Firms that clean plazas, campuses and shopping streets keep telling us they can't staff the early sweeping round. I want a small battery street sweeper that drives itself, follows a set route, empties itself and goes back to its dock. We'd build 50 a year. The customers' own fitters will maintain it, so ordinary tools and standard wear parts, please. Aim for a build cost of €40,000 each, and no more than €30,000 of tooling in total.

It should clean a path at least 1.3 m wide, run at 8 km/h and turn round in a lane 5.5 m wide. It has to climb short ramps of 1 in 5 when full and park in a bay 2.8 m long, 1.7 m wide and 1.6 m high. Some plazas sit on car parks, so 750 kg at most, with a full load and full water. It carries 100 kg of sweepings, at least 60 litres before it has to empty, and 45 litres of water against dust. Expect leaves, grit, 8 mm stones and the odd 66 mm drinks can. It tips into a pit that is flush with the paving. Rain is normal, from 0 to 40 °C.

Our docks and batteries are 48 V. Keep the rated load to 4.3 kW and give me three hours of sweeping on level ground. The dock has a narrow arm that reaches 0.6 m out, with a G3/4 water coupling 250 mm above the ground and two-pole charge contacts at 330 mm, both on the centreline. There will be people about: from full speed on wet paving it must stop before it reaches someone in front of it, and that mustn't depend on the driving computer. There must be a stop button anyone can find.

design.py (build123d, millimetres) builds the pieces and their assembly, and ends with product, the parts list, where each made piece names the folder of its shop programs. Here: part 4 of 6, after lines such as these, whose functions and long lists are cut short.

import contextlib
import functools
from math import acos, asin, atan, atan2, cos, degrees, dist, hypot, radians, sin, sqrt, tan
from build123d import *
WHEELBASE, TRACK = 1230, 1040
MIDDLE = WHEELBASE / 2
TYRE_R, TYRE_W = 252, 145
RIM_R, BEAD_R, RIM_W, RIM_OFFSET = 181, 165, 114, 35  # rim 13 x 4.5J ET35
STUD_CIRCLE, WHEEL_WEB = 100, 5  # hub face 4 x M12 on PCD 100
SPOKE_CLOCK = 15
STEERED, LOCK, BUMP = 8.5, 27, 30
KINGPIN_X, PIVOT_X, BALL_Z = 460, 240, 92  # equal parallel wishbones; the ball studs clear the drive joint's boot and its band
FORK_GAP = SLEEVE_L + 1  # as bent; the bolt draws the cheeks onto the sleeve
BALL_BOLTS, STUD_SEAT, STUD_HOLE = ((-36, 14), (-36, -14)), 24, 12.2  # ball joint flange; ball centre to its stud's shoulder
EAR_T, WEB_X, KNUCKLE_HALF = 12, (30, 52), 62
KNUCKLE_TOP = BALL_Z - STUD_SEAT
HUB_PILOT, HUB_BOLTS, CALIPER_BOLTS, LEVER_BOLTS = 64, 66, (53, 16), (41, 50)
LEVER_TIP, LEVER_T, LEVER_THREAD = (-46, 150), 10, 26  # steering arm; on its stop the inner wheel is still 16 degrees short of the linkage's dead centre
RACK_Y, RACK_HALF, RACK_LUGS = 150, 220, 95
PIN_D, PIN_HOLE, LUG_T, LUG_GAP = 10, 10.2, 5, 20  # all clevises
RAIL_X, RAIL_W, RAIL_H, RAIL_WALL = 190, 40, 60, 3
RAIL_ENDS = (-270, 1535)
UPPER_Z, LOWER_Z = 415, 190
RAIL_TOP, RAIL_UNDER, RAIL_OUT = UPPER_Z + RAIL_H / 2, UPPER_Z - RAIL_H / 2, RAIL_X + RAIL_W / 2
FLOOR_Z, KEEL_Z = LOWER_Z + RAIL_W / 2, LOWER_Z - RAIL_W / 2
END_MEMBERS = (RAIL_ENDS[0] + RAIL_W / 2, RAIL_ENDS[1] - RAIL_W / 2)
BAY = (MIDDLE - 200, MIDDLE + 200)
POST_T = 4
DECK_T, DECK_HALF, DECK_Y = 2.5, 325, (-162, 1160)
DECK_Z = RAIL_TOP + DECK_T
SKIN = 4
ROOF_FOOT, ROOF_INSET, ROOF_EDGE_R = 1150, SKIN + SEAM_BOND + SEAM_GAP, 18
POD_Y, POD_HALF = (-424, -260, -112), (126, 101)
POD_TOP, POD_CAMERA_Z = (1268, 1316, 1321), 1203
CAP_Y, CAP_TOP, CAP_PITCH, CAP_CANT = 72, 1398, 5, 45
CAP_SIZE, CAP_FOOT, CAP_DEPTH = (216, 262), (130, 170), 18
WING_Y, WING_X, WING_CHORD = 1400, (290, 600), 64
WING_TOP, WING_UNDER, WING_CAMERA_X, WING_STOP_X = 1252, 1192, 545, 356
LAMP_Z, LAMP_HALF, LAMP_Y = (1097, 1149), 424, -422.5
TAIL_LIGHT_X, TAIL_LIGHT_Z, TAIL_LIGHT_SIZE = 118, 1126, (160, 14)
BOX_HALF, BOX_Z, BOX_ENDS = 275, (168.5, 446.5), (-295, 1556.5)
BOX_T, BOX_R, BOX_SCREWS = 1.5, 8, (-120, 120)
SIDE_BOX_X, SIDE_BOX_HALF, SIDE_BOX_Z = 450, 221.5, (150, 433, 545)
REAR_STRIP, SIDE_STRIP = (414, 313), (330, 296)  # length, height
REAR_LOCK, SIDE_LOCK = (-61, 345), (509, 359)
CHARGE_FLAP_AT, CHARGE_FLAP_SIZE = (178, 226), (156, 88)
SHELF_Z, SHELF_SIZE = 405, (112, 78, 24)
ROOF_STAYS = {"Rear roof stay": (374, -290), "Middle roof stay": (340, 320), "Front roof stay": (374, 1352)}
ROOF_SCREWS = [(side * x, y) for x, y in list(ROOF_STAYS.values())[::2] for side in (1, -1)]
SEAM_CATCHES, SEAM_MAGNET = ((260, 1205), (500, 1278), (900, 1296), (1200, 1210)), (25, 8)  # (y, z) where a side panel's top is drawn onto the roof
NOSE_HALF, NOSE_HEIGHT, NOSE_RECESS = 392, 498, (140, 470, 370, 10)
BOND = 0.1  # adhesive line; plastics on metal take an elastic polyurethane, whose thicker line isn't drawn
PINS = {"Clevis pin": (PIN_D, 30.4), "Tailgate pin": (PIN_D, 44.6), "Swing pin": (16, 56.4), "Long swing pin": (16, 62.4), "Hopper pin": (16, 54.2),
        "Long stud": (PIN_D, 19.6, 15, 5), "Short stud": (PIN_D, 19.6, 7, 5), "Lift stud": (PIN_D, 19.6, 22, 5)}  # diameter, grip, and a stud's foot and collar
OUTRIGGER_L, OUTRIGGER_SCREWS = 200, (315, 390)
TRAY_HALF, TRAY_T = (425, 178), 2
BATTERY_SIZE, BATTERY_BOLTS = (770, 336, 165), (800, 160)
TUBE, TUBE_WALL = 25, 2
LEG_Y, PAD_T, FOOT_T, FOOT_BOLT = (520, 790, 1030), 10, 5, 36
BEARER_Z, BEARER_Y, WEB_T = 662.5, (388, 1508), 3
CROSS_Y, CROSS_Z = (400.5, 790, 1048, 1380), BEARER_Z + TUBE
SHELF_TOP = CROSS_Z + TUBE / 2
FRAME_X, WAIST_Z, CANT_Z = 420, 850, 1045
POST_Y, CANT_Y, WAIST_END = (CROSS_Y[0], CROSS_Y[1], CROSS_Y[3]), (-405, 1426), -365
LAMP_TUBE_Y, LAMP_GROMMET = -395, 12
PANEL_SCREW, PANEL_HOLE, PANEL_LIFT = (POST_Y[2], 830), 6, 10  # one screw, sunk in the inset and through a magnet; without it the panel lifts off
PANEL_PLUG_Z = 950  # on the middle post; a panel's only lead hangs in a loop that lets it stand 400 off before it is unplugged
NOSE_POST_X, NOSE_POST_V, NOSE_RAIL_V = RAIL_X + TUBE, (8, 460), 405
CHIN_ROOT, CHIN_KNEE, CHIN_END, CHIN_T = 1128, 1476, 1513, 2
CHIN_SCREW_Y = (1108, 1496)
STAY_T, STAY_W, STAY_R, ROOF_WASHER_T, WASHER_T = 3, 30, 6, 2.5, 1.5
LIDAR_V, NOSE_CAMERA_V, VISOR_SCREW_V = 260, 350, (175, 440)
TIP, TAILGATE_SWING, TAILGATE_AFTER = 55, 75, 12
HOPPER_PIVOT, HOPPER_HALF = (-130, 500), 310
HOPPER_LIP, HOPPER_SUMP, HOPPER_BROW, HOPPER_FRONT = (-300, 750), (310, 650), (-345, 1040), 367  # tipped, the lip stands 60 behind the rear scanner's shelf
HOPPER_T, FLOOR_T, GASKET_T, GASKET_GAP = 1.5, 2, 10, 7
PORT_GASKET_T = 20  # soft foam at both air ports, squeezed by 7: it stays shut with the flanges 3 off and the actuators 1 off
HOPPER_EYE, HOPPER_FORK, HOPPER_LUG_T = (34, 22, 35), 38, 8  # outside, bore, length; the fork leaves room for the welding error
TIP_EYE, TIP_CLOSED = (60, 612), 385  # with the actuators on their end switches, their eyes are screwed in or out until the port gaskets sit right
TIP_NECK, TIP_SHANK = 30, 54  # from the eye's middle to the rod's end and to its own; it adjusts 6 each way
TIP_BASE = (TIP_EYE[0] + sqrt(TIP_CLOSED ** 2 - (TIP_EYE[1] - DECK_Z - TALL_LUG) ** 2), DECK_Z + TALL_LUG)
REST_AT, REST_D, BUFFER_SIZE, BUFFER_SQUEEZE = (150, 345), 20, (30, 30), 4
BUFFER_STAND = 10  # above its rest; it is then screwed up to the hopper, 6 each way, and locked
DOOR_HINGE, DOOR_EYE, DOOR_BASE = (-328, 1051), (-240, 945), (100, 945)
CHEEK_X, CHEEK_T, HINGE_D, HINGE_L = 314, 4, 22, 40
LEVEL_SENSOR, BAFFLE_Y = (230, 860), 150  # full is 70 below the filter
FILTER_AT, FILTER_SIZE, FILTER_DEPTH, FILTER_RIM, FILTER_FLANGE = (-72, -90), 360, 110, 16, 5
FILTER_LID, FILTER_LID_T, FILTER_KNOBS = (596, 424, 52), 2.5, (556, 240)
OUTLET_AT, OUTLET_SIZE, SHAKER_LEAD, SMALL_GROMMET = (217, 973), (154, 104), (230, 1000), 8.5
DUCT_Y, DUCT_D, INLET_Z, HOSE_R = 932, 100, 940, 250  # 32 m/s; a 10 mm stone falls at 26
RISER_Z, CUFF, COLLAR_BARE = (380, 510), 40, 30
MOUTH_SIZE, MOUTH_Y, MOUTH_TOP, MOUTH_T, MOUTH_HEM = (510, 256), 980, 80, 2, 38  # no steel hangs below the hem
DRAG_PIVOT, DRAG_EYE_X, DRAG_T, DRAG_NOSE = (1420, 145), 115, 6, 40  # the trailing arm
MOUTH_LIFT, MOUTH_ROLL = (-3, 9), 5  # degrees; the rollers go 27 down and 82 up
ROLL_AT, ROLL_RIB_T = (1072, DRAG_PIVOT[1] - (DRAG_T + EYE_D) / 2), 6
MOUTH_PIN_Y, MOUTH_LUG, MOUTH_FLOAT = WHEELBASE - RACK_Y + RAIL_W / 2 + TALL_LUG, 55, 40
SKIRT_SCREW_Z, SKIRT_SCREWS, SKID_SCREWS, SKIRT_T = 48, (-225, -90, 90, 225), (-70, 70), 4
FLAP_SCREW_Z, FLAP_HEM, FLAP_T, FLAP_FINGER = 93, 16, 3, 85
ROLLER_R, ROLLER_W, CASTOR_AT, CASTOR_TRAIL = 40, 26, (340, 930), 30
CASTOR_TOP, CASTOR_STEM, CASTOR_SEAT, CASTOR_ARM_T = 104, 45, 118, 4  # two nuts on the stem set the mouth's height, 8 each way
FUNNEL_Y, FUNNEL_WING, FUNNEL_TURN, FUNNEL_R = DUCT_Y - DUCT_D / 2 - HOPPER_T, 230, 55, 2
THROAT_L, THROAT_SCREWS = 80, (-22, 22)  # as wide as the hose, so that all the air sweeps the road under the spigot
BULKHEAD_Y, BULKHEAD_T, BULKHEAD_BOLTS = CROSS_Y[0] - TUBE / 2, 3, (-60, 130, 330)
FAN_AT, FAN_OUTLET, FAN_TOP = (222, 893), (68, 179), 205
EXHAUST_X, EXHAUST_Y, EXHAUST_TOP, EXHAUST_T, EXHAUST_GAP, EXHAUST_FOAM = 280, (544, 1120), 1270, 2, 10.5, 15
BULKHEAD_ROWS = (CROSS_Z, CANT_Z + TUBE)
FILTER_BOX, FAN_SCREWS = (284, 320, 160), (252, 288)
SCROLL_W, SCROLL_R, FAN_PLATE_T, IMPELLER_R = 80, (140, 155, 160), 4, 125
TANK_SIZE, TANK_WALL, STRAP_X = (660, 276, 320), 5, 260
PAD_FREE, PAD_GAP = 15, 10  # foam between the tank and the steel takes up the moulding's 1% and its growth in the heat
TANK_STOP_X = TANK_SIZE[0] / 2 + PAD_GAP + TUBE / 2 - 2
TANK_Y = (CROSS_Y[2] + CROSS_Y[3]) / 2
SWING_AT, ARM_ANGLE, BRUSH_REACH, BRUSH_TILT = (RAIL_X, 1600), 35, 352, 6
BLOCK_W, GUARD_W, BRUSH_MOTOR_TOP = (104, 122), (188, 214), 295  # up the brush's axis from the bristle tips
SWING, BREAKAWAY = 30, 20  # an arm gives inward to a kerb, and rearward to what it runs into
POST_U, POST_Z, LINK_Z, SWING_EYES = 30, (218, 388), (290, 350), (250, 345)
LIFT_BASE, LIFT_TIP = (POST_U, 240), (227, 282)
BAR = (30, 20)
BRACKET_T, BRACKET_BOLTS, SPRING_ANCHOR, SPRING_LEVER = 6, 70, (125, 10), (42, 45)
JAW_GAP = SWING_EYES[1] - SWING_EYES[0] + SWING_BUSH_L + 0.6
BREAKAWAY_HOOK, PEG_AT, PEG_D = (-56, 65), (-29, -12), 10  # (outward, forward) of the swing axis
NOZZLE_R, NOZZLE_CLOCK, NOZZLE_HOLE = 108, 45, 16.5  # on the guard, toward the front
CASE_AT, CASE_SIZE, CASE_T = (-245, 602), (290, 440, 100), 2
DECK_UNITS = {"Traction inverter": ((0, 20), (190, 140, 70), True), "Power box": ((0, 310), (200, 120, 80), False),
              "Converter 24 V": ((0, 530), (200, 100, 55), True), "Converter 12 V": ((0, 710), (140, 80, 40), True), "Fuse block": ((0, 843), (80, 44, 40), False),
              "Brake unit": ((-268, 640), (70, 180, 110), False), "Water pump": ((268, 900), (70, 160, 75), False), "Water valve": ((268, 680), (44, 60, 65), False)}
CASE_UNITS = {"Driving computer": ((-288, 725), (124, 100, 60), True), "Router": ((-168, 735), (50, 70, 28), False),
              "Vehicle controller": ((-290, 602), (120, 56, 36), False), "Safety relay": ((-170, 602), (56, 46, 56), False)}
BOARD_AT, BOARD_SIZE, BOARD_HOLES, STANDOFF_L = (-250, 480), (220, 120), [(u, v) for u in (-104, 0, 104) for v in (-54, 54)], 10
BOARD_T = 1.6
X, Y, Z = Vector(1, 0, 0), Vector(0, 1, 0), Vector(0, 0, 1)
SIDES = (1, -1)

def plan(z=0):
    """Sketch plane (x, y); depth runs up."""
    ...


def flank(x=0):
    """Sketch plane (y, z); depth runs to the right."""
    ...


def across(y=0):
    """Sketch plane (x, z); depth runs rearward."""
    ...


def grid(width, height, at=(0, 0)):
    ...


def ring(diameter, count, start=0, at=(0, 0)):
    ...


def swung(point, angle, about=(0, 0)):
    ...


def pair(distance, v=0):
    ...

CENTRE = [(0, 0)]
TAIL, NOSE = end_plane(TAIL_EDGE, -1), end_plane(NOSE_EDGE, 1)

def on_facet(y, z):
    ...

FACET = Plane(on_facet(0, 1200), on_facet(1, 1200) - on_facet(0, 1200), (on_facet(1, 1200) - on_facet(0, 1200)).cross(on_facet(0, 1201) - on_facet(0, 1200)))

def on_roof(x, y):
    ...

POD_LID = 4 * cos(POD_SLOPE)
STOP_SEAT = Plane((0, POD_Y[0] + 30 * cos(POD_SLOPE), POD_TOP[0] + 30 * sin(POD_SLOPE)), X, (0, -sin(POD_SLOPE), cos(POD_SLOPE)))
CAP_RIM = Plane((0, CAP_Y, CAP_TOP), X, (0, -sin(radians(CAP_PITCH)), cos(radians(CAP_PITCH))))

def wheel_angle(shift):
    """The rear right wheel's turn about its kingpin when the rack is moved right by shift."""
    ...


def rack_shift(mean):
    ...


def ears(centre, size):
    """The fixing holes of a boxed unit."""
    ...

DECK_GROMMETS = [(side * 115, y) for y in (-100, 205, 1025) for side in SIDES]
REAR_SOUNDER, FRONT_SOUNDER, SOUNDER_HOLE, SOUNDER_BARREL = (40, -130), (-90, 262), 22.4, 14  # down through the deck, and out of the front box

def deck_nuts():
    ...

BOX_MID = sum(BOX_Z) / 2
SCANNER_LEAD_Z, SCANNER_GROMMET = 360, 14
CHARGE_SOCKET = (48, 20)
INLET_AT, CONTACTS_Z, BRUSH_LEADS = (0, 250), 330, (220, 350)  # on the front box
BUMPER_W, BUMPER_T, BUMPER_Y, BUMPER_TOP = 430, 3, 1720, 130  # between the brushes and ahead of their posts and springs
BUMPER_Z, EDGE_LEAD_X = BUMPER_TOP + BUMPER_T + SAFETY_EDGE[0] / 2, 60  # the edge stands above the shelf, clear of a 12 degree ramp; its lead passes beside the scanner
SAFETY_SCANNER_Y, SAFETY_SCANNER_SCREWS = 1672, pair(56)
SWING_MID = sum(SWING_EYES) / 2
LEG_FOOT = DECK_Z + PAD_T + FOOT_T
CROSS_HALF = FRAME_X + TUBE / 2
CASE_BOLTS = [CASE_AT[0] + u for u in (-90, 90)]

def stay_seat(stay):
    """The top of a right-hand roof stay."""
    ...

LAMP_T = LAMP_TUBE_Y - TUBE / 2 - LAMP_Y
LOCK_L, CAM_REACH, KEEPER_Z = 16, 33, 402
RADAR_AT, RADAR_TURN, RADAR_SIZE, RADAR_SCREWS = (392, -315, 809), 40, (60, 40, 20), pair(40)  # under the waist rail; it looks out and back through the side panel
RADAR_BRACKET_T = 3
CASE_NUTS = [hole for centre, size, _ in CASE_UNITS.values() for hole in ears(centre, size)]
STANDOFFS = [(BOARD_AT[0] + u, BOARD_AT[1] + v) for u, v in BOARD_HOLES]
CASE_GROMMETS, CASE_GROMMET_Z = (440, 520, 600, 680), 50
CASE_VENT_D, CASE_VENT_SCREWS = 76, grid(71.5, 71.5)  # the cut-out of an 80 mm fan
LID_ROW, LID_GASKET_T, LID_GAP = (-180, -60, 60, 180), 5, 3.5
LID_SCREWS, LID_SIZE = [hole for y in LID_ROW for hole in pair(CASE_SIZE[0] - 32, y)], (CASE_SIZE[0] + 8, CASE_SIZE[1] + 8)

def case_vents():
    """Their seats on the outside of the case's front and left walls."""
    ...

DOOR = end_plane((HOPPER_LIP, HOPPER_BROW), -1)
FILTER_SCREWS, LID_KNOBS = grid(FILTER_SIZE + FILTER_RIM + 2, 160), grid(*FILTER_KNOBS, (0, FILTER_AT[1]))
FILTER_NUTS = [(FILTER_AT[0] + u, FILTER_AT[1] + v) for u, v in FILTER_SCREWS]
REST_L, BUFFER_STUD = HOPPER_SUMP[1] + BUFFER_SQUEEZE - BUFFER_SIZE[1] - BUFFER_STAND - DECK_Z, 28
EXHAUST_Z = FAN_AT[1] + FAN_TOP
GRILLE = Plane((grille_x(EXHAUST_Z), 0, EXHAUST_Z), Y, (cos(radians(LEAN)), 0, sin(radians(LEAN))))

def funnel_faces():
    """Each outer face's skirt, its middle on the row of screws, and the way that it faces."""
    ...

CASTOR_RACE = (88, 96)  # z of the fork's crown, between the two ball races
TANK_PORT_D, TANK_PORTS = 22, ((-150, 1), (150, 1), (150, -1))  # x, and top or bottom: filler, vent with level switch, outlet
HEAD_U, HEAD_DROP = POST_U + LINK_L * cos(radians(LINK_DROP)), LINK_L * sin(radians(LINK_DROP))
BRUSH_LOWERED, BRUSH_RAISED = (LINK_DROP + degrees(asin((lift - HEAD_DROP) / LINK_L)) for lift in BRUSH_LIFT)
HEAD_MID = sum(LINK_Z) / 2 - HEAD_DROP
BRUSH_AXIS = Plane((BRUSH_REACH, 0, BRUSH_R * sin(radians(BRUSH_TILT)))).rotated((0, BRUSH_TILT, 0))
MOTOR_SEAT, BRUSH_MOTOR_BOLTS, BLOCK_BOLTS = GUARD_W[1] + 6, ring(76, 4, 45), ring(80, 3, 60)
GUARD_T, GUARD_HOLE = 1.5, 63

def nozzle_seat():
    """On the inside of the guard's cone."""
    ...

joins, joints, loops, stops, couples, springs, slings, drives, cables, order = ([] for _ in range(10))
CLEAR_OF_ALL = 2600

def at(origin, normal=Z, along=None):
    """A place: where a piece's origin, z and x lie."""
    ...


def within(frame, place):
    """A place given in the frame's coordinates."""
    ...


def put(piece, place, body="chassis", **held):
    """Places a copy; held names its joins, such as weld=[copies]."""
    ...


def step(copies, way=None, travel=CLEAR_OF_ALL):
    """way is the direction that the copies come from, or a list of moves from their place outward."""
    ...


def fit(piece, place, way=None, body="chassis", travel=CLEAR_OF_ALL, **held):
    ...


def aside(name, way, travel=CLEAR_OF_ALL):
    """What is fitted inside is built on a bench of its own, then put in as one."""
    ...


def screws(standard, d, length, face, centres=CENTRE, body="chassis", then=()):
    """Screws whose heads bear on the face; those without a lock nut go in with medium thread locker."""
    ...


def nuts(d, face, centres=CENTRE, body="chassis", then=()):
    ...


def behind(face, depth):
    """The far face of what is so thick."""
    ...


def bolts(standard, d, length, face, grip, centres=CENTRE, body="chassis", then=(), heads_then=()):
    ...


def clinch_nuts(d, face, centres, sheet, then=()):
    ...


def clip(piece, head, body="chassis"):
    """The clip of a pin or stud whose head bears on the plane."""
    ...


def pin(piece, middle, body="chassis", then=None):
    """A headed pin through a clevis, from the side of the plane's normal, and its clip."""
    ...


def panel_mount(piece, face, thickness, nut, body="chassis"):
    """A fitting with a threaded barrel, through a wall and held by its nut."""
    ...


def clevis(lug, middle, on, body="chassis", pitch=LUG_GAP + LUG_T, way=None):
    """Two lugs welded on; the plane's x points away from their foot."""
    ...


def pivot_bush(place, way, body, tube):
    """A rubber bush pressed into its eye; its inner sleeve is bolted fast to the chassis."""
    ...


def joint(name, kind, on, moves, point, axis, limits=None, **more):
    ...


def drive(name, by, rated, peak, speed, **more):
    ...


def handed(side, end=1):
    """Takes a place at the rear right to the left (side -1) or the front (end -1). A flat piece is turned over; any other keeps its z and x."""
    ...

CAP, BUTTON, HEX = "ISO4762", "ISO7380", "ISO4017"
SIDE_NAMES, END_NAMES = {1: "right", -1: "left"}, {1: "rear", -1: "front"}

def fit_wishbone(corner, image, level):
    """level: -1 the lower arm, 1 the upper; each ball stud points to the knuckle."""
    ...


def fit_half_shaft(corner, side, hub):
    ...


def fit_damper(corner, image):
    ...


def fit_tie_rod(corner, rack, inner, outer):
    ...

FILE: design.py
def kingpin(side):
    """The knuckle's place, as if at the rear right."""
    return at((KINGPIN_X, 0, TYRE_R), Z, Vector(*swung((1, 0), wheel_angle(side * rack_shift(STEERED)))))


def hub_place(side, end):
    """z runs out along the wheel's axis from the kingpin; x follows a spoke."""
    return handed(side, end)(within(kingpin(side), at((0, 0, 0), X, Vector(0, *swung((0, 1), -SPOKE_CLOCK)))))


def fit_corner(side, end):
    corner, image = f"{END_NAMES[end]} {SIDE_NAMES[side]}", handed(side, end)
    knuckle, wheel, hub = f"{corner} knuckle", f"{corner} wheel", hub_place(side, end)
    local = lambda place, flat=False: image(within(kingpin(side), place), flat)
    with aside(f"{corner} corner", X * side):
        fit("Knuckle", local(plan()), None, knuckle)
        step([put("Hub housing", local(flank()), knuckle), put("Hub", hub, wheel)], hub.z_dir)
        web = local(at((WEB_X[0], 0, 0), -X, -Y))
        screws(CAP, 10, 35, web, grid(HUB_BOLTS, HUB_BOLTS), knuckle)
        fit("Brake disc", hub, hub.z_dir, wheel)
        fit("Brake caliper", local(at((0, 0, 0), X, -Y)), web.x_dir, knuckle)
        screws(CAP, 8, 35, web, [(CALIPER_BOLTS[0], way * CALIPER_BOLTS[1]) for way in SIDES], knuckle)
        lever = fit("Steering arm", local(plan(KNUCKLE_TOP + LEVER_T / 2), True), Z, knuckle)
        screws(HEX, 10, 30, local(plan(KNUCKLE_TOP + LEVER_T)), [(LEVER_BOLTS[0], way * LEVER_BOLTS[1]) for way in SIDES], knuckle)
        (low_eyes, low_ball), (high_eyes, high_ball) = (fit_wishbone(corner, image, level) for level in (-1, 1))
        joint(f"{corner} kingpin", "ball", f"{corner} lower arm", knuckle, low_ball, Z)
        joint(wheel, "hinge", knuckle, wheel, hub.offset(TRACK / 2 - KINGPIN_X).origin, hub.z_dir * side)
        loops.append({"between": [knuckle, f"{corner} upper arm"], "at": high_ball, "axis": Z, "type": "ball"})
        if end == 1:
            fit_half_shaft(corner, side, hub)
        damper_head = fit_damper(corner, image)
    for place in low_eyes + high_eyes:
        bolts(HEX, 12, 75, place.offset(FORK_GAP / 2 + POST_T), FORK_GAP + 2 * POST_T, then=[X * -side * 60, Z * 18, X * -side * 180, Y * -end] if place in high_eyes else ())
    pin("Clevis pin", damper_head, then=X * side)
    stops.append({"joint": f"{END_NAMES[end]} steering", "at": -side * rack_shift(LOCK) - rack_shift(STEERED), "between": [lever, lever.replace("arm", "stop")]})


def link_steering(side, end):
    image, z = handed(side, end), KNUCKLE_TOP - STUD_SEAT
    inner = image(at((RACK_HALF + side * rack_shift(STEERED), RACK_Y, TYRE_R + z))).origin
    fit_tie_rod(f"{END_NAMES[end]} {SIDE_NAMES[side]}", f"{END_NAMES[end]} rack", inner, image(within(kingpin(side), at((*LEVER_TIP, z)))).origin)


def fit_wheel(side, end):
    body, place = f"{END_NAMES[end]} {SIDE_NAMES[side]} wheel", hub_place(side, end).offset(TRACK / 2 - KINGPIN_X)
    with aside(body, place.z_dir):
        wheel = fit("Wheel", place, None, body)
        fit("Tyre", place, place.z_dir, body, press=wheel)  # levered over the flange and seated by its air
    step([put("Wheel nut", spot(place.offset(RIM_OFFSET + WHEEL_WEB), u, v), body) for u, v in ring(STUD_CIRCLE, 4, 45)], place.z_dir)
    fit("Wheel trim", place, place.z_dir, body, press=wheel)  # its spring clips are drawn as a plain ring


def weld_fittings(lower, upper, uprights, drag_member):
    fit("Battery tray", at((0, MIDDLE, FLOOR_Z)), X, weld=lower.values())
    clevis("Tall lug", at((0, MOUTH_PIN_Y, UPPER_Z), X, Y), "Rack member-2", way=Z)
    nut_seats = [(at((x, y, z), way), f"{tier} end member-{number}")
                 for number, y in enumerate(END_MEMBERS, 1) for tier, z, way in (("Upper", RAIL_TOP, -Z), ("Lower", KEEL_Z, Z)) for x in BOX_SCREWS]
    for side in SIDES:
        for end in SIDES:
            place = handed(side, end)(at((RAIL_OUT + OUTRIGGER_L / 2, BAY[0], LOWER_Z), -Y))
            outrigger = fit("Outrigger", at(place.origin, place.z_dir, Z * -side * end), X * side, weld=lower[side])
            nut_seats += [(handed(side, end)(at((x, BAY[0] - RAIL_W / 2, LOWER_Z), Y)), outrigger) for x in OUTRIGGER_SCREWS]
        fit("Lock keeper", at((side * RAIL_OUT, MIDDLE + side * (SIDE_LOCK[0] - MIDDLE), KEEPER_Z), Z, Y * -side), X * side, weld=upper[side])
        fit("Bracket block", at((side * RAIL_X, RAIL_ENDS[1] + 10, SWING_MID), Y), Y, weld=uprights[side][-1])
        clevis("Drag lug", at((side * DRAG_EYE_X, *DRAG_PIVOT), X, -Z), drag_member, pitch=FORK_GAP + POST_T)
    stays = [fit("Bumper stay", flank(side * (RAIL_OUT + LUG_T / 2)), X * side, weld=lower[side]) for side in SIDES]
    fit("Bumper", at((0, BOX_ENDS[1], BUMPER_TOP - BUMPER_T)), Y, weld=stays)
    with aside("deck", Z):
        deck = fit("Deck", plan(DECK_Z - DECK_T / 2), weld=upper.values())
        clinch_nuts(5, behind(plan(RAIL_TOP), 0), [(x, -y) for x, y in deck_nuts()], deck)
    riser = fit("Riser", at((0, DUCT_Y, RISER_Z[0])), Z, weld=deck)
    for side in SIDES:
        step([put("Mount pad", at((side * RAIL_X, y, DECK_Z + PAD_T / 2)), weld=deck) for y in LEG_Y], Z)
        clevis("Tall lug", at((side * RAIL_X, *TIP_BASE), X, Z), deck)
        clevis("Hopper lug", at((side * RAIL_X, *HOPPER_PIVOT), X, Z), deck, pitch=HOPPER_FORK + HOPPER_LUG_T)
        fit("Hopper rest", at((side * REST_AT[0], REST_AT[1], DECK_Z + REST_L)), Z, weld=deck)
    for seat, tube in nut_seats:  # the frame is coated by now
        fit("Rivet nut M6", seat, -seat.z_dir, travel=20, crimp=tube)
    step([put("Deck grommet", at((x, y, RAIL_TOP)), snap=deck) for x, y in DECK_GROMMETS], Z)
    for side, name in SIDE_NAMES.items():
        rest = at((side * REST_AT[0], REST_AT[1], DECK_Z + REST_L))
        with aside(f"{name} buffer", Z):
            fit("Hopper buffer", rest.offset(BUFFER_STAND))
            fit("Jam nut M8", rest, -Z)
    return riser


def actuator(kind, name, base, tip, pins, way, on, moves):
    """A screw actuator between two pins. pins: the direction of the case's y."""
    line = (tip - base).normalized()
    case, rod = f"{name} case", f"{name} rod"
    end = at(tip, line, pins.cross(line))
    unit = [put(f"{kind} actuator case", at(base, line, pins.cross(line)), case), put(f"{kind} actuator rod", end, rod)]
    if kind == "Tip":
        with aside(f"{name} actuator", way):
            step(unit)
            with aside(f"{name} eye", line):
                fit("Tip eye", end, None, rod)
                fit("Jam nut M12", end.offset(-TIP_NECK), -line, rod)
    else:
        step(unit, way)
    joint(case, "hinge", on, case, base, pins)
    joint(rod, "slide", case, rod, base, line)
    loops.append({"between": [rod, moves], "at": tip, "axis": pins})
    return unit


def fit_drag_arm(low_pin, roll):
    eyes = [at((side * DRAG_EYE_X, *DRAG_PIVOT), X * -side) for side in SIDES]
    with aside("drag arm", Z):
        arm = fit("Drag arm", at((0, *DRAG_PIVOT)), None, "drag arm")
        tubes = step([put("Wishbone eye", place, "drag arm", weld=arm) for place in eyes], Y)
        nose = fit("Wishbone eye", roll, -Z, "drag arm", weld=arm)
        clevis("Mouth lug", at(low_pin, X, Z), arm, "drag arm")
        fit("Swing bush", roll, -Y, "drag arm", press=nose)
        for place, tube in zip(eyes, tubes):
            pivot_bush(place, -place.z_dir, "drag arm", tube)
    pin("Long swing pin", roll, "mouth")
    return arm, eyes


def fit_skirt(rubber, middle, out, thickness, sheet):
    """In the throat the screws' round heads lie inside, where nothing may catch."""
    throat, wall, grip = rubber.startswith("Throat"), at(middle, out, Z.cross(out)), thickness + 2 + sheet
    bar, spots = ("Throat strip", THROAT_SCREWS) if throat else ("Long strip", SKIRT_SCREWS) if rubber in ("Rear skirt", "Front flap") else ("Short strip", SKID_SCREWS)
    fit(rubber, wall.offset(thickness / 2), -Z, "mouth")
    fit(bar, wall.offset(thickness + 1), -Z, "mouth")
    heads = behind(wall, sheet) if throat else wall.offset(thickness + 2)
    bolts(BUTTON, 5, 16, heads, grip, [(u, 0) for u in spots], "mouth", [heads.z_dir * -4, Z if rubber == "Front flap" else -Z])


def fit_castor(side):
    name, foot = SIDE_NAMES[side], at((side * CASTOR_AT[0], CASTOR_AT[1], 0))
    fork, roller, axle = f"{name} castor", f"{name} roller", within(foot, at((0, -CASTOR_TRAIL, ROLLER_R), X))
    with aside(fork, -Z):
        step([put("Castor stem", foot, "mouth"), put("Castor fork", foot, fork), put("Mouth roller", axle, roller)])
        fit("Jam nut M12", behind(foot, -CASTOR_SEAT), Z, "mouth")
    nuts(12, foot.offset(CASTOR_SEAT + CASTOR_ARM_T), body="mouth")
    joint(fork, "hinge", "mouth", fork, foot.offset(sum(CASTOR_RACE) / 2).origin, Z)
    joint(roller, "hinge", fork, roller, axle.origin, X)


def fit_mouth(riser):
    width, length = MOUTH_SIZE
    low_pin, high_pin = (Vector(0, MOUTH_PIN_Y, z) for z in (DRAG_PIVOT[1] + DRAG_T / 2 + MOUTH_LUG, UPPER_Z))
    roll, under = at((0, *ROLL_AT), Y, Z), MOUTH_TOP - MOUTH_T
    unit = actuator("Mouth", "mouth lift", high_pin, low_pin, X, -Z, "chassis", "drag arm")
    pin("Clevis pin", at(high_pin, -X, -Y), then=-Z)
    with aside("mouth", -Z):
        mouth = fit("Mouth", at((0, MOUTH_Y, under)), None, "mouth")
        spigot = fit("Spigot", at((0, DUCT_Y, MOUTH_TOP)), Z, "mouth", weld=mouth)
        ribs = clevis("Mouth rib", at(roll.origin, -Y), mouth, "mouth", PINS["Long swing pin"][1] - ROLL_RIB_T, Z)
        fit("Funnel", at((0, FUNNEL_Y, under), Y), -Z, "mouth", weld=mouth)
        step([put("Castor arm", at((side * CASTOR_AT[0], CASTOR_AT[1], CASTOR_SEAT), Z, Y * side), "mouth", weld=mouth) for side in SIDES], Z)
        walls = [(rubber, Vector(0, MOUTH_Y, z) + out * reach / 2, out, thickness, MOUTH_T) for rubber, z, out, reach, thickness in (
            ("Rear skirt", SKIRT_SCREW_Z, -Y, length, SKIRT_T), ("Front flap", FLAP_SCREW_Z, Y, length, FLAP_T), *[("Side skirt", SKIRT_SCREW_Z, X * side, width, SKIRT_T) for side in SIDES])]
        for face in [(*face, SKIRT_T, HOPPER_T) for face in funnel_faces()] + walls:
            fit_skirt(*face)
        for side in SIDES:
            fit_castor(side)
        arm, eyes = fit_drag_arm(low_pin, roll)
        with aside("mouth hose", Z):
            hose = fit("Mouth hose", at((0, DUCT_Y, MOUTH_TOP)), clamp=[riser, spigot])
            fit("Hose clamp", at((0, DUCT_Y, RISER_Z[0] + CUFF / 2), -Z), Z, clamp=hose)
            fit("Hose clamp", at((0, DUCT_Y, MOUTH_TOP + CUFF / 2), -Z), -Z, "mouth", clamp=hose)
    for place in eyes:
        bolts(HEX, 12, 75, place.offset(FORK_GAP / 2 + POST_T), FORK_GAP + 2 * POST_T, then=[-Z], heads_then=[-Z])
    pin("Clevis pin", at(low_pin, X, Y), "drag arm", (X - Z).normalized())
    joint("mouth lift", "hinge", "chassis", "drag arm", (0, *DRAG_PIVOT), -X, list(MOUTH_LIFT))
    joint("mouth roll", "hinge", "drag arm", "mouth", roll.origin, Y, [-MOUTH_ROLL, MOUTH_ROLL], after={"mouth lift": 3.6})  # a roller on a bump lifts the arm as well
    stops.extend({"joint": "mouth roll", "at": way * MOUTH_ROLL, "between": [ribs[0], arm]} for way in SIDES)
    slings.append([hose, "chassis", "mouth"])
    drive("mouth lift", unit, 210, 210, 3, brake=True)  # 750 N on 280 mm; "brake" is the self-locking screw


def fit_power():
    tray = at((0, MIDDLE, FLOOR_Z + TRAY_T))
    fit("Battery", tray, X)
    for side in SIDES:
        bolts(HEX, 8, 20, tray.offset(4), 4 + TRAY_T, [(u, v) for u, v in grid(*BATTERY_BOLTS) if u * side > 0], heads_then=[X * side])
    for name, (centre, size, _) in DECK_UNITS.items():
        fit(name, at((*centre, DECK_Z)), Z)
        screws(CAP, 5, 8, plan(DECK_Z + 3), ears(centre, size))
    panel_mount("Sounder", at((*REAR_SOUNDER, RAIL_TOP), -Z), DECK_T, "Panel nut M22")


def lengthwise(x, ends, z):
    return at((x, sum(ends) / 2, z))


def upright(x, y, ends):
    return at((x, y, sum(ends) / 2), -Y)


def radar_seat(side):
    x, y, z = RADAR_AT
    out = Vector(side * cos(radians(RADAR_TURN)), -sin(radians(RADAR_TURN)))
    return at((side * x, y, z), out, Z.cross(out))


def fit_body_frame():
    low, under = BEARER_Z - TUBE / 2, CANT_Z - TUBE / 2
    fit("Chin plate", at((0, CHIN_ROOT, DECK_Z)), Z)
    screws(BUTTON, 5, 8, plan(DECK_Z + CHIN_T), pair(540, CHIN_SCREW_Y[0]))
    with aside("body frame", Z):
        bearers = step([put("Bearer", lengthwise(side * RAIL_X, BEARER_Y, BEARER_Z)) for side in SIDES])
        cross = {y: fit(piece, at((0, y, CROSS_Z), Z, -Y), Z, weld=bearers) for piece, y in zip(("Bulkhead tube", "Case tube", "Tank tube", "Tank tube"), CROSS_Y)}
        through = [(x, y) for ys, xs in ((CROSS_Y[:2], CASE_BOLTS), (CROSS_Y[2:], (STRAP_X, -STRAP_X))) for y in ys for x in xs]
        step([put("Tube sleeve", at((x, y, SHELF_TOP), -Z), weld=cross[y]) for x, y in through], Z)
        cants, props, nose_posts, stays = [], [], [], []
        for side, bearer in zip(SIDES, bearers):
            x = side * FRAME_X
            for y in LEG_Y:
                leg = fit("Body leg", upright(side * RAIL_X, y, (LEG_FOOT, low)), -Z, weld=bearer)
                fit("Body foot", at((side * RAIL_X, y, LEG_FOOT - FOOT_T / 2)), -Z, weld=leg)
            fit("Bearer web", flank(side * (RAIL_X + (TUBE + WEB_T) / 2)), X * side, weld=[bearer, leg])
            fit("Tank stop", lengthwise(side * TANK_STOP_X, CROSS_Y[2:], CROSS_Z), Z, weld=[cross[y] for y in CROSS_Y[2:]])
            posts = step([put(piece, upright(x, y, (SHELF_TOP, under)), weld=cross[y]) for piece, y in zip(("Body post", "Middle post", "Front post"), POST_Y)], Z)
            waist = fit("Waist rail", lengthwise(x, (WAIST_END, BULKHEAD_Y), WAIST_Z), -Y, weld=posts[0])
            fit("Radar bracket", radar_seat(side), -Z, weld=waist)
            tie = fit("Tail tie", upright(x, WAIST_END + TUBE / 2, (WAIST_Z + TUBE / 2, under)), Z, weld=waist)
            cants.append(fit("Cant rail", lengthwise(x, CANT_Y, CANT_Z), Z, weld=[*posts, tie]))
            props.append(fit("Lamp prop", upright(x, CANT_Y[0] + TUBE / 2, (CANT_Z + TUBE / 2, TAIL_LIGHT_Z - TUBE / 2)), Z, weld=cants[-1]))
            nose_posts.append(fit("Nose post", within(NOSE, at((-side * NOSE_POST_X, sum(NOSE_POST_V) / 2, -NOSE_RECESS[3] - SKIN - TUBE / 2))), Y, weld=bearer))
            for piece in ROOF_STAYS:
                seat = handed(side)(stay_seat(piece))
                seat = at(seat.origin, seat.z_dir, (X * side).cross(seat.z_dir))
                stays.append((seat, fit(piece, seat, Z, weld=cants[-1])))
        head_tube = fit("Head tube", at((0, CROSS_Y[0], BULKHEAD_ROWS[1]), Z, -Y), Z, weld=cants)
        for z, tube in zip(BULKHEAD_ROWS, (cross[CROSS_Y[0]], head_tube)):
            step([put("Tube sleeve", at((x, BULKHEAD_Y, z), Y), weld=tube) for x in BULKHEAD_BOLTS], -Y)
        lamp_tube = fit("Lamp tube", at((0, LAMP_TUBE_Y, TAIL_LIGHT_Z), Z, -Y), Z, weld=props)
        fit("Nose rail", within(NOSE, at((0, NOSE_RAIL_V, -NOSE_RECESS[3] - SKIN - 1.5 * TUBE), Z, Y)), NOSE.y_dir, weld=nose_posts + cants)
        for side, bearer, post in zip(SIDES, bearers, nose_posts):
            fit("Rivet nut M5", at((side * RAIL_X, CHIN_SCREW_Y[1], low)), -Z, crimp=bearer)
            step([put("Rivet nut M5", within(NOSE, at((-side * NOSE_POST_X, v, -NOSE_RECESS[3] - SKIN), -Z)), crimp=post) for v in VISOR_SCREW_V], NOSE.z_dir)
        for number, side in enumerate(SIDES, 1):
            fit("Rivet nut M5", at((side * CROSS_HALF, *PANEL_SCREW), X * -side), X * side, crimp=f"Front post-{number}")
            socket = at((side * FRAME_X, POST_Y[1] + TUBE / 2, PANEL_PLUG_Z), Y, -X)
            fit("Rivet nut M5", behind(socket, 0), Y, travel=20, crimp=f"Middle post-{number}")
            fit("Panel plug", socket, X * side)
            screws(BUTTON, 5, 10, socket.offset(3))
            fit("Flank radar", radar_seat(side), -Z)
            screws(BUTTON, 4, 8, behind(radar_seat(side), RADAR_BRACKET_T), RADAR_SCREWS)
        for seat, stay in stays:
            if not stay.startswith("Middle"):  # there the roof only rests
                clinch_nuts(6, behind(seat, STAY_T), CENTRE, stay)
            fit("Roof washer", seat.offset(ROOF_WASHER_T / 2), seat.z_dir, glue=stay)
    screws(HEX, 10, 16, plan(LEG_FOOT), [hole for y in LEG_Y for hole in pair(2 * RAIL_X, y - FOOT_BOLT)], then=[X * 28, Z])
    screws(BUTTON, 5, 8, at((0, CHIN_SCREW_Y[1], low - CHIN_T), -Z), pair(2 * RAIL_X))
    back = at((0, LAMP_Y + LAMP_T, TAIL_LIGHT_Z), -Y)
    fit("Tail lamp bar", back.offset(LAMP_T / 2), -Y, glue=lamp_tube)
    step([put("Tail light", within(back, at((x, v, 0))), glue=lamp_tube) for x, v in pair(2 * TAIL_LIGHT_X)], -Y)
    step([put("Lamp grommet", at((side * TAIL_LIGHT_X, LAMP_TUBE_Y + TUBE / 2 - TUBE_WALL, TAIL_LIGHT_Z), Y), snap=lamp_tube) for side in SIDES], Y)

def fit_air_path(riser):
    with aside("hose", Z):
        hose = fit("Suction hose", plan())
        for end in (at((0, DUCT_Y, RISER_Z[1] - CUFF / 2), -Z), at((0, BULKHEAD_Y + COLLAR_BARE + CUFF / 2, INLET_Z), -Y)):
            fit("Hose clamp", end, end.z_dir, clamp=hose)
    front = at((FAN_AT[0], BULKHEAD_Y + FILTER_BOX[2], FAN_AT[1]), -Y)
    with aside("filter box", -Y):
        bulkhead = fit("Bulkhead", across(BULKHEAD_Y - BULKHEAD_T / 2))
        fit("Outlet flange", at((OUTLET_AT[0], BULKHEAD_Y - BULKHEAD_T - FILTER_FLANGE / 2, OUTLET_AT[1]), Y), -Y, weld=bulkhead)
        fit("Inlet flange", at((0, BULKHEAD_Y - BULKHEAD_T - FILTER_FLANGE / 2, INLET_Z), Y), -Y, weld=bulkhead)
        collar = fit("Inlet collar", at((0, BULKHEAD_Y, INLET_Z), Y), Y, weld=bulkhead)
        with aside("filter pan", Y):
            box = fit("Filter box", front, weld=bulkhead)
            clinch_nuts(6, front.offset(2), grid(*FAN_SCREWS), box)
    joins.extend([hose, spigot, "clamp"] for spigot in (riser, collar))  # by the two hose clips
    bolts(BUTTON, 6, 40, across(BULKHEAD_Y - BULKHEAD_T), BULKHEAD_T + TUBE, [(x, z) for x in BULKHEAD_BOLTS for z in BULKHEAD_ROWS], then=[Y * 10, -X])
    face = front.offset(-2 * FAN_PLATE_T - SCROLL_W)
    with aside("scroll", [Y * 5, Z * CLEAR_OF_ALL]):
        cheek = fit("Fan inlet plate", front.offset(-FAN_PLATE_T / 2))
        scroll = fit("Fan scroll", front.offset(-FAN_PLATE_T - SCROLL_W / 2), Y, weld=cheek)
        step([put("Fan spacer", within(front, at((u, v, -FAN_PLATE_T), -Z)), weld=cheek) for u, v in grid(*FAN_SCREWS)], Y)
        duct = fit("Exhaust duct", at((EXHAUST_X, sum(EXHAUST_Y) / 2, (EXHAUST_Z + EXHAUST_TOP) / 2), X), Z, weld=scroll)
        grille = fit("Fan grille", GRILLE.offset(EXHAUST_T / 2), X, weld=duct)
        fit("Exhaust gasket", GRILLE.offset(EXHAUST_T + EXHAUST_FOAM / 2), X, glue=grille)
        with aside("fan", Y):
            fit("Fan motor plate", face.offset(FAN_PLATE_T / 2))
            motor = step([put("Fan stator", face), put("Fan rotor", face, "fan")], Y)
            screws(BUTTON, 6, 12, face.offset(FAN_PLATE_T), ring(85, 4, 45))
            fit("Impeller", face, -Y, "fan")
            screws(CAP, 6, 16, face.offset(42), body="fan")
    for row, then in ((1, [X]), (-1, [X * -100, Z])):
        screws(CAP, 6, 100, behind(face, 0), pair(FAN_SCREWS[0], row * FAN_SCREWS[1] / 2), then=then)
    joint("fan", "hinge", "chassis", "fan", face.origin, -Y)
    drive("fan", motor, 2.4, 4, 30000)  # about 0.25 m3 a second at 2.6 kPa: 25 m/s under the flap, 30 in the throat, 32 in the hose, 4 m a minute through the filter


def fit_tank():
    centre = at((0, TANK_Y, BEARER_Z + TUBE / 2 + TANK_SIZE[2] / 2))
    for number, side in enumerate(SIDES, 1):
        fit("Tank pad", at((side * (TANK_STOP_X - (TUBE + PAD_FREE) / 2), TANK_Y, CROSS_Z + 4), X), Z, glue=f"Tank stop-{number}")
    with aside("tank", Z):
        tank = fit("Water tank", centre)
        for (x, way), piece in zip(TANK_PORTS, ("Tank fitting", "Tank vent", "Tank fitting")):
            fit(piece, within(centre, at((x, 0, way * TANK_SIZE[2] / 2), Z * way)), Z * way, weld=tank)  # spin-welded
    for x, _ in pair(2 * STRAP_X):
        with aside(f"strap at {x:g}", Z):
            strap = fit("Tank strap", at((x, TANK_Y, SHELF_TOP)))
            for out, size, along in ((Z, TANK_SIZE[2], Y), (Y, TANK_SIZE[1], Z), (-Y, TANK_SIZE[1], Z)):
                fit("Tank pad", at(centre.origin + X * x + out * (size / 2 + PAD_GAP - PAD_FREE / 2), out, along), X, glue=strap)
    bolts(CAP, 6, 35, plan(SHELF_TOP + 1.5), TUBE + 1.5, [hole for y in CROSS_Y[2:] for hole in pair(2 * STRAP_X, y)])


def fit_electronics():
    floor, top = SHELF_TOP + CASE_T, at((*CASE_AT, SHELF_TOP + CASE_SIZE[2]))
    past_head_tube = [Z * 30, Y * 40, Z * CLEAR_OF_ALL]
    with aside("electronics case", past_head_tube):
        case = fit("Electronics case", at((*CASE_AT, SHELF_TOP)))
        clinch_nuts(4, behind(plan(SHELF_TOP), 0), [(x, -y) for x, y in CASE_NUTS], case)
        for side in SIDES:
            clinch_nuts(4, behind(top, CASE_T), [(u, v) for u, v in LID_SCREWS if u * side > 0], case, [X * -side * 30, Z])
        step([put("Standoff", at((x, y, SHELF_TOP)), press=case) for x, y in STANDOFFS], -Z)
        step([put("Case grommet", at((CASE_AT[0] + CASE_SIZE[0] / 2 - CASE_T, y, SHELF_TOP + CASE_GROMMET_Z), X), snap=case) for y in CASE_GROMMETS], X)
        for piece, seat in case_vents().items():
            wall = within(at((*CASE_AT, SHELF_TOP)), seat)
            clinch_nuts(4, behind(wall, CASE_T), CASE_VENT_SCREWS, case, [wall.z_dir * -30, Z])
            fit(piece, wall, wall.z_dir)
            screws(CAP, 4, 8, wall.offset(3), CASE_VENT_SCREWS)
    bolts(BUTTON, 6, 35, plan(floor), CASE_T + TUBE, [(x, y) for x in CASE_BOLTS for y in CROSS_Y[:2]], heads_then=[Z * CASE_SIZE[2], Y * 40, Z])
    fit("Sweeping controller", at((*BOARD_AT, SHELF_TOP + STANDOFF_L)), Z)
    screws(CAP, 3, 6, plan(SHELF_TOP + STANDOFF_L + BOARD_T), STANDOFFS)
    for name, (centre, size, _) in CASE_UNITS.items():
        fit(name, at((*centre, floor)), Z)
        screws(CAP, 4, 8, plan(floor + 3), ears(centre, size))
    with aside("case lid", past_head_tube):
        lid = fit("Case lid", top.offset(LID_GAP + CASE_T / 2))
        fit("Case gasket", top.offset(LID_GAP - LID_GASKET_T / 2), -Z, glue=lid)
    screws(CAP, 4, 12, top.offset(LID_GAP + CASE_T), LID_SCREWS)


def fit_filter(hood):
    """Shaken dust drops into the hopper. Tipped, the hopper holds the lid out behind the tail, 700 to 1050 above the road."""
    top = plan(HOPPER_BROW[1])
    seat, middle, crown = spot(top, *FILTER_AT), spot(top, 0, FILTER_AT[1]), GASKET_GAP + FILTER_LID[2]
    step([put(f"Rivet nut M{d}", behind(spot(top, *centre), 0), "hopper", crimp=hood) for d, centres in ((5, FILTER_NUTS), (6, LID_KNOBS)) for centre in centres], Z)
    fit("Small grommet", at((HOPPER_HALF - HOPPER_T, *SHAKER_LEAD), X), [X * 20, Z * CLEAR_OF_ALL], "hopper", snap=hood)
    fit("Filter lid gasket", middle.offset(GASKET_T / 2), Z, "hopper", glue=hood)
    fit("Filter", seat, Z, "hopper")
    screws(BUTTON, 5, 16, seat.offset(FILTER_FLANGE), FILTER_SCREWS, "hopper")
    fit("Shaker", seat.offset(FILTER_FLANGE), Z, "hopper")
    screws(CAP, 4, 12, seat.offset(FILTER_FLANGE + 4), pair(56), "hopper")
    fit("Filter lid", behind(middle, -crown), Z, "hopper")
    step([put("Lid knob", spot(top.offset(crown), *centre), "hopper") for centre in LID_KNOBS], Z)


def fit_hopper():
    stud_x = HOPPER_HALF + PINS["Long stud"][2]
    pivots = {side: at((side * RAIL_X, *HOPPER_PIVOT), X * side, Y) for side in SIDES}
    studs = {(side, piece): at((side * stud_x, *spot), X * -side, Z) for side in SIDES for piece, spot in (("Long stud", DOOR_BASE), ("Short stud", DOOR_EYE))}
    tippers = []
    for side, name in SIDE_NAMES.items():
        base = at((side * RAIL_X, *TIP_BASE), X * side, -Z)
        tippers.append(actuator("Tip", f"{name} tip", base.origin, Vector(side * RAIL_X, *TIP_EYE), -X, [Vector(0, -40, 45), Y * -CLEAR_OF_ALL], "chassis", "hopper"))
        pin("Clevis pin", base, then=X * side)
    with aside("hopper", -Y):
        hood = fit("Hopper hood", plan(), None, "hopper")
        fit("Baffle", at((0, BAFFLE_Y + 100, HOPPER_BROW[1] - HOPPER_T), Z, -X), -Z, "hopper", weld=hood)
        channel = fit("Air channel", plan(), -Z, "hopper", weld=hood)
        floor = fit("Hopper floor", plan(), -Z, "hopper", weld=[hood, channel])
        eyes = {}
        for side in SIDES:
            runners = clevis("Hopper runner", at((side * RAIL_X, 0, 0), X, Y), floor, "hopper", way=-Z)
            eyes[side] = fit("Hopper eye", pivots[side], X * side, "hopper", weld=runners)
            fit("Hinge knuckle", at((side * (CHEEK_X - 0.4 - HINGE_L / 2), *DOOR_HINGE), X), Z, "hopper", weld=hood)
            doubler = fit("Stud pad", at((side * (HOPPER_HALF + LUG_T / 2), *DOOR_BASE), X), X * side, "hopper", weld=hood)
            fit("Long stud", studs[side, "Long stud"], X * side, "hopper", weld=doubler)
        for side in SIDES:
            fit("Hopper bush", pivots[side], X * side, "hopper", press=eyes[side])
        fit("Level sensor", at((HOPPER_T - HOPPER_HALF, *LEVEL_SENSOR), X), [X * 30, Y * -CLEAR_OF_ALL], "hopper", glue=hood)
        for gasket, x, z in (("Inlet gasket", 0, INLET_Z), ("Filter gasket", *OUTLET_AT)):
            fit(gasket, at((x, HOPPER_FRONT + PORT_GASKET_T / 2, z), Y), Y, "hopper", glue=floor)
        with aside("tailgate", DOOR.z_dir):
            gate = fit("Tailgate", DOOR.offset(GASKET_GAP), None, "tailgate")
            for side in SIDES:
                cheek = fit("Tailgate cheek", flank(side * (CHEEK_X + CHEEK_T / 2)), Y, "tailgate", weld=gate)
                fit("Short stud", studs[side, "Short stud"], X * side, "tailgate", weld=cheek)
            ribs = step([put(rib, plan(), "tailgate", weld=gate) for rib in ("Right rib", "Left rib")], DOOR.z_dir)
            fit("Tailgate gasket", DOOR.offset(GASKET_GAP - GASKET_T / 2), -DOOR.z_dir, "tailgate", glue=gate)
        openers = []
        for side, name in SIDE_NAMES.items():
            pin("Tailgate pin", at((side * (CHEEK_X + CHEEK_T - PINS["Tailgate pin"][1] / 2), *DOOR_HINGE), X * side, -Z), "hopper")
            base, tip = (studs[side, piece].offset(-10).origin for piece in ("Long stud", "Short stud"))
            openers.append(actuator("Tailgate", f"{name} tailgate", base, tip, X, X * side, "hopper", "tailgate"))
            clip("Long stud", studs[side, "Long stud"], "hopper")
            clip("Short stud", studs[side, "Short stud"], "tailgate")
    for side in SIDES:
        pin("Hopper pin", pivots[side], then=X * side)
        pin("Clevis pin", at((side * RAIL_X, *TIP_EYE), X * side, Z), "hopper", X * side)
    fit_filter(hood)
    joint("hopper tip", "hinge", "chassis", "hopper", (0, *HOPPER_PIVOT), X, [0, TIP])
    joint("tailgate", "hinge", "hopper", "tailgate", (0, *DOOR_HINGE), -X, [0, TAILGATE_SWING], after={"hopper tip": TAILGATE_AFTER})
    stops.append({"joint": "hopper tip", "at": 0, "between": [floor, "Hopper buffer-1"]})
    drive("hopper tip", tippers[0], 500, 500, 3, brake=True)  # 3 kN on 167 mm; its twin, in step, isn't counted, and "brake" is the self-locking screw
    drive("tailgate", openers[0], 79, 79, 6, brake=True)  # 750 N on 106 mm; twin and "brake" likewise
    return ribs


def spot(face, u, v):
    return within(face, at((u, v, 0)))


def close_corners(box, y, inward):
    inset = BOX_T + BOX_R
    for side in SIDES:
        fit("Box corner", at((side * (BOX_HALF - inset), y, BOX_Z[1] - inset), inward, Z if side * inward.Y > 0 else X * side), inward, weld=box)


def fit_end_boxes():
    rear, front = across(BOX_ENDS[0]), at((0, BOX_ENDS[1], 0), Y, -X)
    with aside("rear box", -Y):
        box = fit("Rear box", at((0, BOX_ENDS[0], BOX_MID), Y, -X))
        close_corners(box, BOX_ENDS[0], Y)
        shelf = at((0, BOX_ENDS[0] - SHELF_SIZE[1] / 2, SHELF_Z))
        fit("Scanner shelf", behind(shelf, 0), -Y, weld=box)
        fit("Scanner grommet", at((0, BOX_ENDS[0], SCANNER_LEAD_Z), Y), Y, snap=box)
        fit("Rear scanner", shelf, Z)
        screws(BUTTON, 4, 8, behind(shelf, BOX_T), pair(40))
        fit("Rear light strip", spot(rear, 0, REAR_STRIP[1]), -Y, glue=box)
        panel_mount("Key switch", spot(rear, *REAR_LOCK), BOX_T, "Panel nut M16")
        panel_mount("Charge socket", spot(rear, CHARGE_FLAP_AT[0] - CHARGE_SOCKET[0], CHARGE_FLAP_AT[1] + CHARGE_SOCKET[1]), BOX_T, "Back nut")
    with aside("front box", [Y * 100, Z * 15, Y * CLEAR_OF_ALL]):  # over the bumper's lip
        box = fit("Front box", at((0, BOX_ENDS[1], BOX_MID), -Y))
        close_corners(box, BOX_ENDS[1], -Y)
        step([put("Box grommet", spot(front.offset(-BOX_T), *hole), snap=box) for hole in pair(*BRUSH_LEADS)], Y)
        fit("Charge contacts", spot(front, 0, CONTACTS_Z), Y)
        screws(BUTTON, 5, 10, behind(spot(front, 0, CONTACTS_Z), BOX_T), pair(120))
        panel_mount("Water inlet", spot(front, *INLET_AT), BOX_T, "Back nut")
        panel_mount("Sounder", spot(front, -FRONT_SOUNDER[0], FRONT_SOUNDER[1]), BOX_T, "Panel nut M22")
    for y in END_MEMBERS:
        for z, way in zip(BOX_Z, (-Z, Z)):
            screws(BUTTON, 6, 10, at((0, y, z), way), [(x, 0) for x in BOX_SCREWS])
    fit("Safety edge", at((0, BUMPER_Y, BUMPER_Z), Y, -X), Y, glue="Bumper-1")
    seat = at((0, SAFETY_SCANNER_Y, BUMPER_TOP))
    fit("Safety scanner", seat, Z)
    screws(BUTTON, 5, 10, behind(seat, BUMPER_T), SAFETY_SCANNER_SCREWS)


def fit_side_boxes():
    for side, name in SIDE_NAMES.items():
        face = at((side * SIDE_BOX_X, MIDDLE, 0), X * side, Y * side)
        with aside(f"{name} box", [Z * -14, X * side * CLEAR_OF_ALL]):
            box = fit("Side box", at(face.origin + Z * SIDE_BOX_Z[0], -face.z_dir, -face.x_dir))
            fit("Side light strip", spot(face, 0, SIDE_STRIP[1]), face.z_dir, glue=box)
            lock = spot(face, SIDE_LOCK[0] - MIDDLE, SIDE_LOCK[1])
            panel_mount("Cam lock", lock, BOX_T, "Panel nut M16")
            fit("Lock cam", lock, -face.z_dir)
        for end in SIDES:
            screws(BUTTON, 6, 10, at((0, MIDDLE + end * SIDE_BOX_HALF, LOWER_Z), Y * end, X * side), [(x, 0) for x in OUTRIGGER_SCREWS])


def arm_place(side, place, flat=False):
    """A place given along the right brush arm, from its swing axis."""
    return handed(side)(within(at((*SWING_AT, 0), Z, Vector(*swung((1, 0), ARM_ANGLE))), place), flat)


def on_jaw(side, spot, height=0, normal=Z):
    """A place given from the swing axis, above the upper jaw."""
    return handed(side)(at((SWING_AT[0] + spot[0], SWING_AT[1] + spot[1], SWING_MID + JAW_GAP / 2 + BRACKET_T + height), normal))


def fit_brush(side):
    name, local = SIDE_NAMES[side], functools.partial(arm_place, side)
    quadrant, post, head, disc, links = f"{name} quadrant", f"{name} post", f"{name} head", f"{name} brush", (f"{name} lower link", f"{name} upper link")
    along, beside, axis = local(plan()).x_dir, local(at((0, 0, 0), Y)).z_dir, local(BRUSH_AXIS)
    studs = [local(at((u, BAR[1] / 2 + PINS["Long stud"][2], z), -Y, Z)) for u, z in (LIFT_BASE, LIFT_TIP)]
    wall = at((side * RAIL_X, BOX_ENDS[1], SWING_MID), Y, X * side)
    anchor, strong_hook = (on_jaw(side, spot, BRACKET_T + PINS[stud][2], -Z) for spot, stud in ((SPRING_ANCHOR, "Long stud"), (BREAKAWAY_HOOK, "Short stud")))
    hook = local(at((*SPRING_LEVER, POST_Z[1] + LUG_T + PINS["Short stud"][2]), -Z))
    with aside(f"{name} bracket", Y):
        bracket = fit("Brush bracket", wall)
        peg = fit("Stop peg", on_jaw(side, PEG_AT, -BRACKET_T), Z, weld=bracket)
    screws(HEX, 10, 25, wall.offset(BRACKET_T), [(0, way * BRACKET_BOLTS / 2) for way in SIDES])
    with aside(quadrant, Y):
        plate = fit("Quadrant", on_jaw(side, (0, 0), BRACKET_T / 2, Z * side), None, quadrant)
        step([put("Long stud", anchor, quadrant, weld=plate), put("Short stud", strong_hook, quadrant, weld=plate)], Z)
    with aside(post, along):
        bar = fit("Brush post", local(at((POST_U, 0, 0))), None, post)
        eyes = step([put("Wishbone eye", local(plan(z)), post, weld=bar) for z in SWING_EYES], -along)
        fit("Long stud", studs[0], beside, post, weld=bar)
        lever = fit("Spring lever", local(plan(POST_Z[1] + LUG_T / 2), True), Z, post, weld=bar)
        fit("Short stud", hook, Z, post, weld=lever)
        for z, way, tube in zip(SWING_EYES, (-Z, Z), eyes):
            fit("Swing bush", local(plan(z)), way, post, press=tube)
    pin("Long swing pin", on_jaw(side, (0, 0), BRACKET_T - PINS["Long swing pin"][1] / 2))
    pin("Swing pin", on_jaw(side, (0, 0), PINS["Swing pin"][1] / 2 - JAW_GAP - 2 * BRACKET_T, -Z), then=X * side)
    ends = [Vector(place.origin.X, place.origin.Y, hook.origin.Z + 10) for place in (anchor, hook)]
    spring = fit("Swing spring", at(ends[0], Z, ends[1] - ends[0]), Z, quadrant)
    clip("Long stud", anchor, quadrant)
    clip("Short stud", hook, post)
    for body, z in zip(links, LINK_Z):
        link = local(at((POST_U, 0, z), -Y, Vector(HEAD_U - POST_U, 0, -HEAD_DROP)))
        step([put("Brush link", link.offset(way * (BAR[1] + LUG_T + 0.4) / 2), body) for way in SIDES], along)
        pin("Clevis pin", at(link.origin, link.z_dir, -along), body)
    with aside(head, along):
        upright_bar = fit("Brush head", local(at((HEAD_U, 0, HEAD_MID))), None, head)
        arm = fit("Brush arm", axis.offset(MOTOR_SEAT - 3), along, head, weld=upright_bar)
        rib = fit("Arm rib", local(across(), True), Z, head, weld=[upright_bar, arm])
        fit("Lift stud", studs[1], beside, head, weld=rib)
        motor = step([put("Brush motor", axis, head), put("Brush shaft", axis, disc)], axis.z_dir)
        under = behind(axis, GUARD_T - GUARD_W[1])
        dish = within(under, plan().rotated((0, 0, -(1 + side) * NOZZLE_CLOCK)))
        with aside(f"{name} guard", under.z_dir):
            guard = fit("Brush guard", dish, None, head)
            fit("Guard edge", dish, axis.z_dir, head, glue=guard)
            panel_mount("Spray nozzle", within(dish, nozzle_seat().offset(BOND)), GUARD_T + BOND, "Panel nut M16", head)
        screws(CAP, 6, 20, under, BRUSH_MOTOR_BOLTS, head)
        fit("Brush hub", axis.offset(BLOCK_W[1]), under.z_dir, disc)
        fit("Disc brush", axis, under.z_dir, disc)
        screws(CAP, 6, 30, behind(axis, -BLOCK_W[0]), BLOCK_BOLTS, disc)
        screws(HEX, 8, 35, behind(axis, -BLOCK_W[0]), body=disc)
    for body, z in zip(links, LINK_Z):
        pin("Clevis pin", local(at((HEAD_U, 0, z - HEAD_DROP), -Y)), body)
    point = lambda u, z: local(at((u, 0, z))).origin
    pins = along.cross(Z)
    joint(f"{name} breakaway", "hinge", "chassis", quadrant, on_jaw(side, (0, 0)).origin, Z * side, [-BREAKAWAY, 0])
    joint(f"{name} brush swing", "hinge", quadrant, post, point(0, SWING_MID), Z * side, [0, SWING])
    joint(f"{name} brush lift", "hinge", post, links[0], point(POST_U, LINK_Z[0]), pins, [BRUSH_LOWERED, BRUSH_RAISED])
    joint(links[1], "hinge", post, links[1], point(POST_U, LINK_Z[1]), pins)
    joint(head, "hinge", links[0], head, point(HEAD_U, LINK_Z[0] - HEAD_DROP), pins)
    joint(disc, "hinge", head, disc, axis.offset(BLOCK_W[1]).origin, axis.z_dir * side)
    loops.append({"between": [links[1], head], "at": point(HEAD_U, LINK_Z[1] - HEAD_DROP), "axis": pins})
    # At work the actuator is closed and the stud stands in the middle of its slot: the head's 70 N bend the bristles on the road. That float isn't a joint of its own
    lifter = actuator("Brush", f"{name} lift", *(stud.offset(-10).origin for stud in studs), beside, [beside * 30, Y * CLEAR_OF_ALL], post, head)
    for stud, body in zip(studs, (post, head)):
        clip("Long stud", stud, body)
    stops.extend({"joint": f"{name} {hinge}", "at": angle, "between": meeting} for hinge, angle, meeting in (
        ("breakaway", -BREAKAWAY, [bar, bracket]), ("breakaway", 0, [plate, peg]), ("brush swing", 0, [bar, plate]), ("brush swing", SWING, [bar, bracket])))
    springs.append({"copy": spring, "from": [quadrant, ends[0]], "to": [post, ends[1]]})
    drive(f"{name} brush lift", lifter, 36, 36, 9, brake=True)  # 750 N on 48 mm at the least; "brake" is the self-locking screw
    drive(disc, motor, 10, 20, 720)  # 0.48 N m x 25 x 0.85; so a kerb drags the brush with 87 N at most, then rolls it, and the arm gives inward at 260 N
    return quadrant, strong_hook


def fit_brushes():
    hooks = [fit_brush(side) for side in SIDES]
    right, left = ([body, stud.offset(-10).origin] for body, stud in hooks)
    spring = fit("Breakaway spring", at(right[1], Z, -X), Z, right[0])  # 570 N on 65 mm: an arm gives way at 120 N on its guard
    for body, stud in hooks:
        clip("Short stud", at(stud.origin, -Z, -Y), body)
    springs.append({"copy": spring, "from": right, "to": left})


def seam_catches(side, depth):
    """Places so far inside a side panel's upper facet, facing inward."""
    return [handed(side)(at(on_facet(y, z), -FACET.z_dir).offset(depth)) for y, z in SEAM_CATCHES]


def fit_roof():
    with aside("roof", Z):
        roof = fit("Roof", plan())
        for side in SIDES:
            step([put("Seam magnet", place, glue=roof) for place in seam_catches(side, ROOF_INSET + BOND)], [X * -side * 20, Z * -CLEAR_OF_ALL])
        with aside("pod", Z):
            pod = fit("Sensor pod", plan(), glue=roof)
            panel_mount("Stop button", STOP_SEAT, POD_LID, "Panel nut M22")
            panel_mount("Camera", at((0, POD_Y[0], POD_CAMERA_Z), -Y), 4, "Panel nut M22")
        fit("Pod fairing", plan(), Z, glue=[roof, pod])
        with aside("cap", Z):
            fit("Roof cap", plan().rotated((0, -CAP_CANT, 0)), glue=roof)
            panel_mount("Antenna", CAP_RIM.offset(-CAP_DEPTH), 4, "Panel nut M16")
        for side, name in SIDE_NAMES.items():
            with aside(f"{name} wing", Z):
                wing = fit(f"{name.title()} wing", plan(), glue=roof)
                fit("Wing camera", at((side * WING_CAMERA_X, WING_Y, WING_UNDER), -Z), -Z, glue=wing)
                panel_mount("Stop button", at((side * WING_STOP_X, WING_Y, WING_TOP)), 4, "Panel nut M22")
    for x, y in ROOF_SCREWS:
        seat = on_roof(x, y)
        fit("Roof spacer", behind(seat, 0), seat.z_dir, travel=15)
        fit("Washer M6", seat, [seat.z_dir, seat.y_dir * -40, Z * CLEAR_OF_ALL])
        screws(BUTTON, 6, 16, seat.offset(WASHER_T))
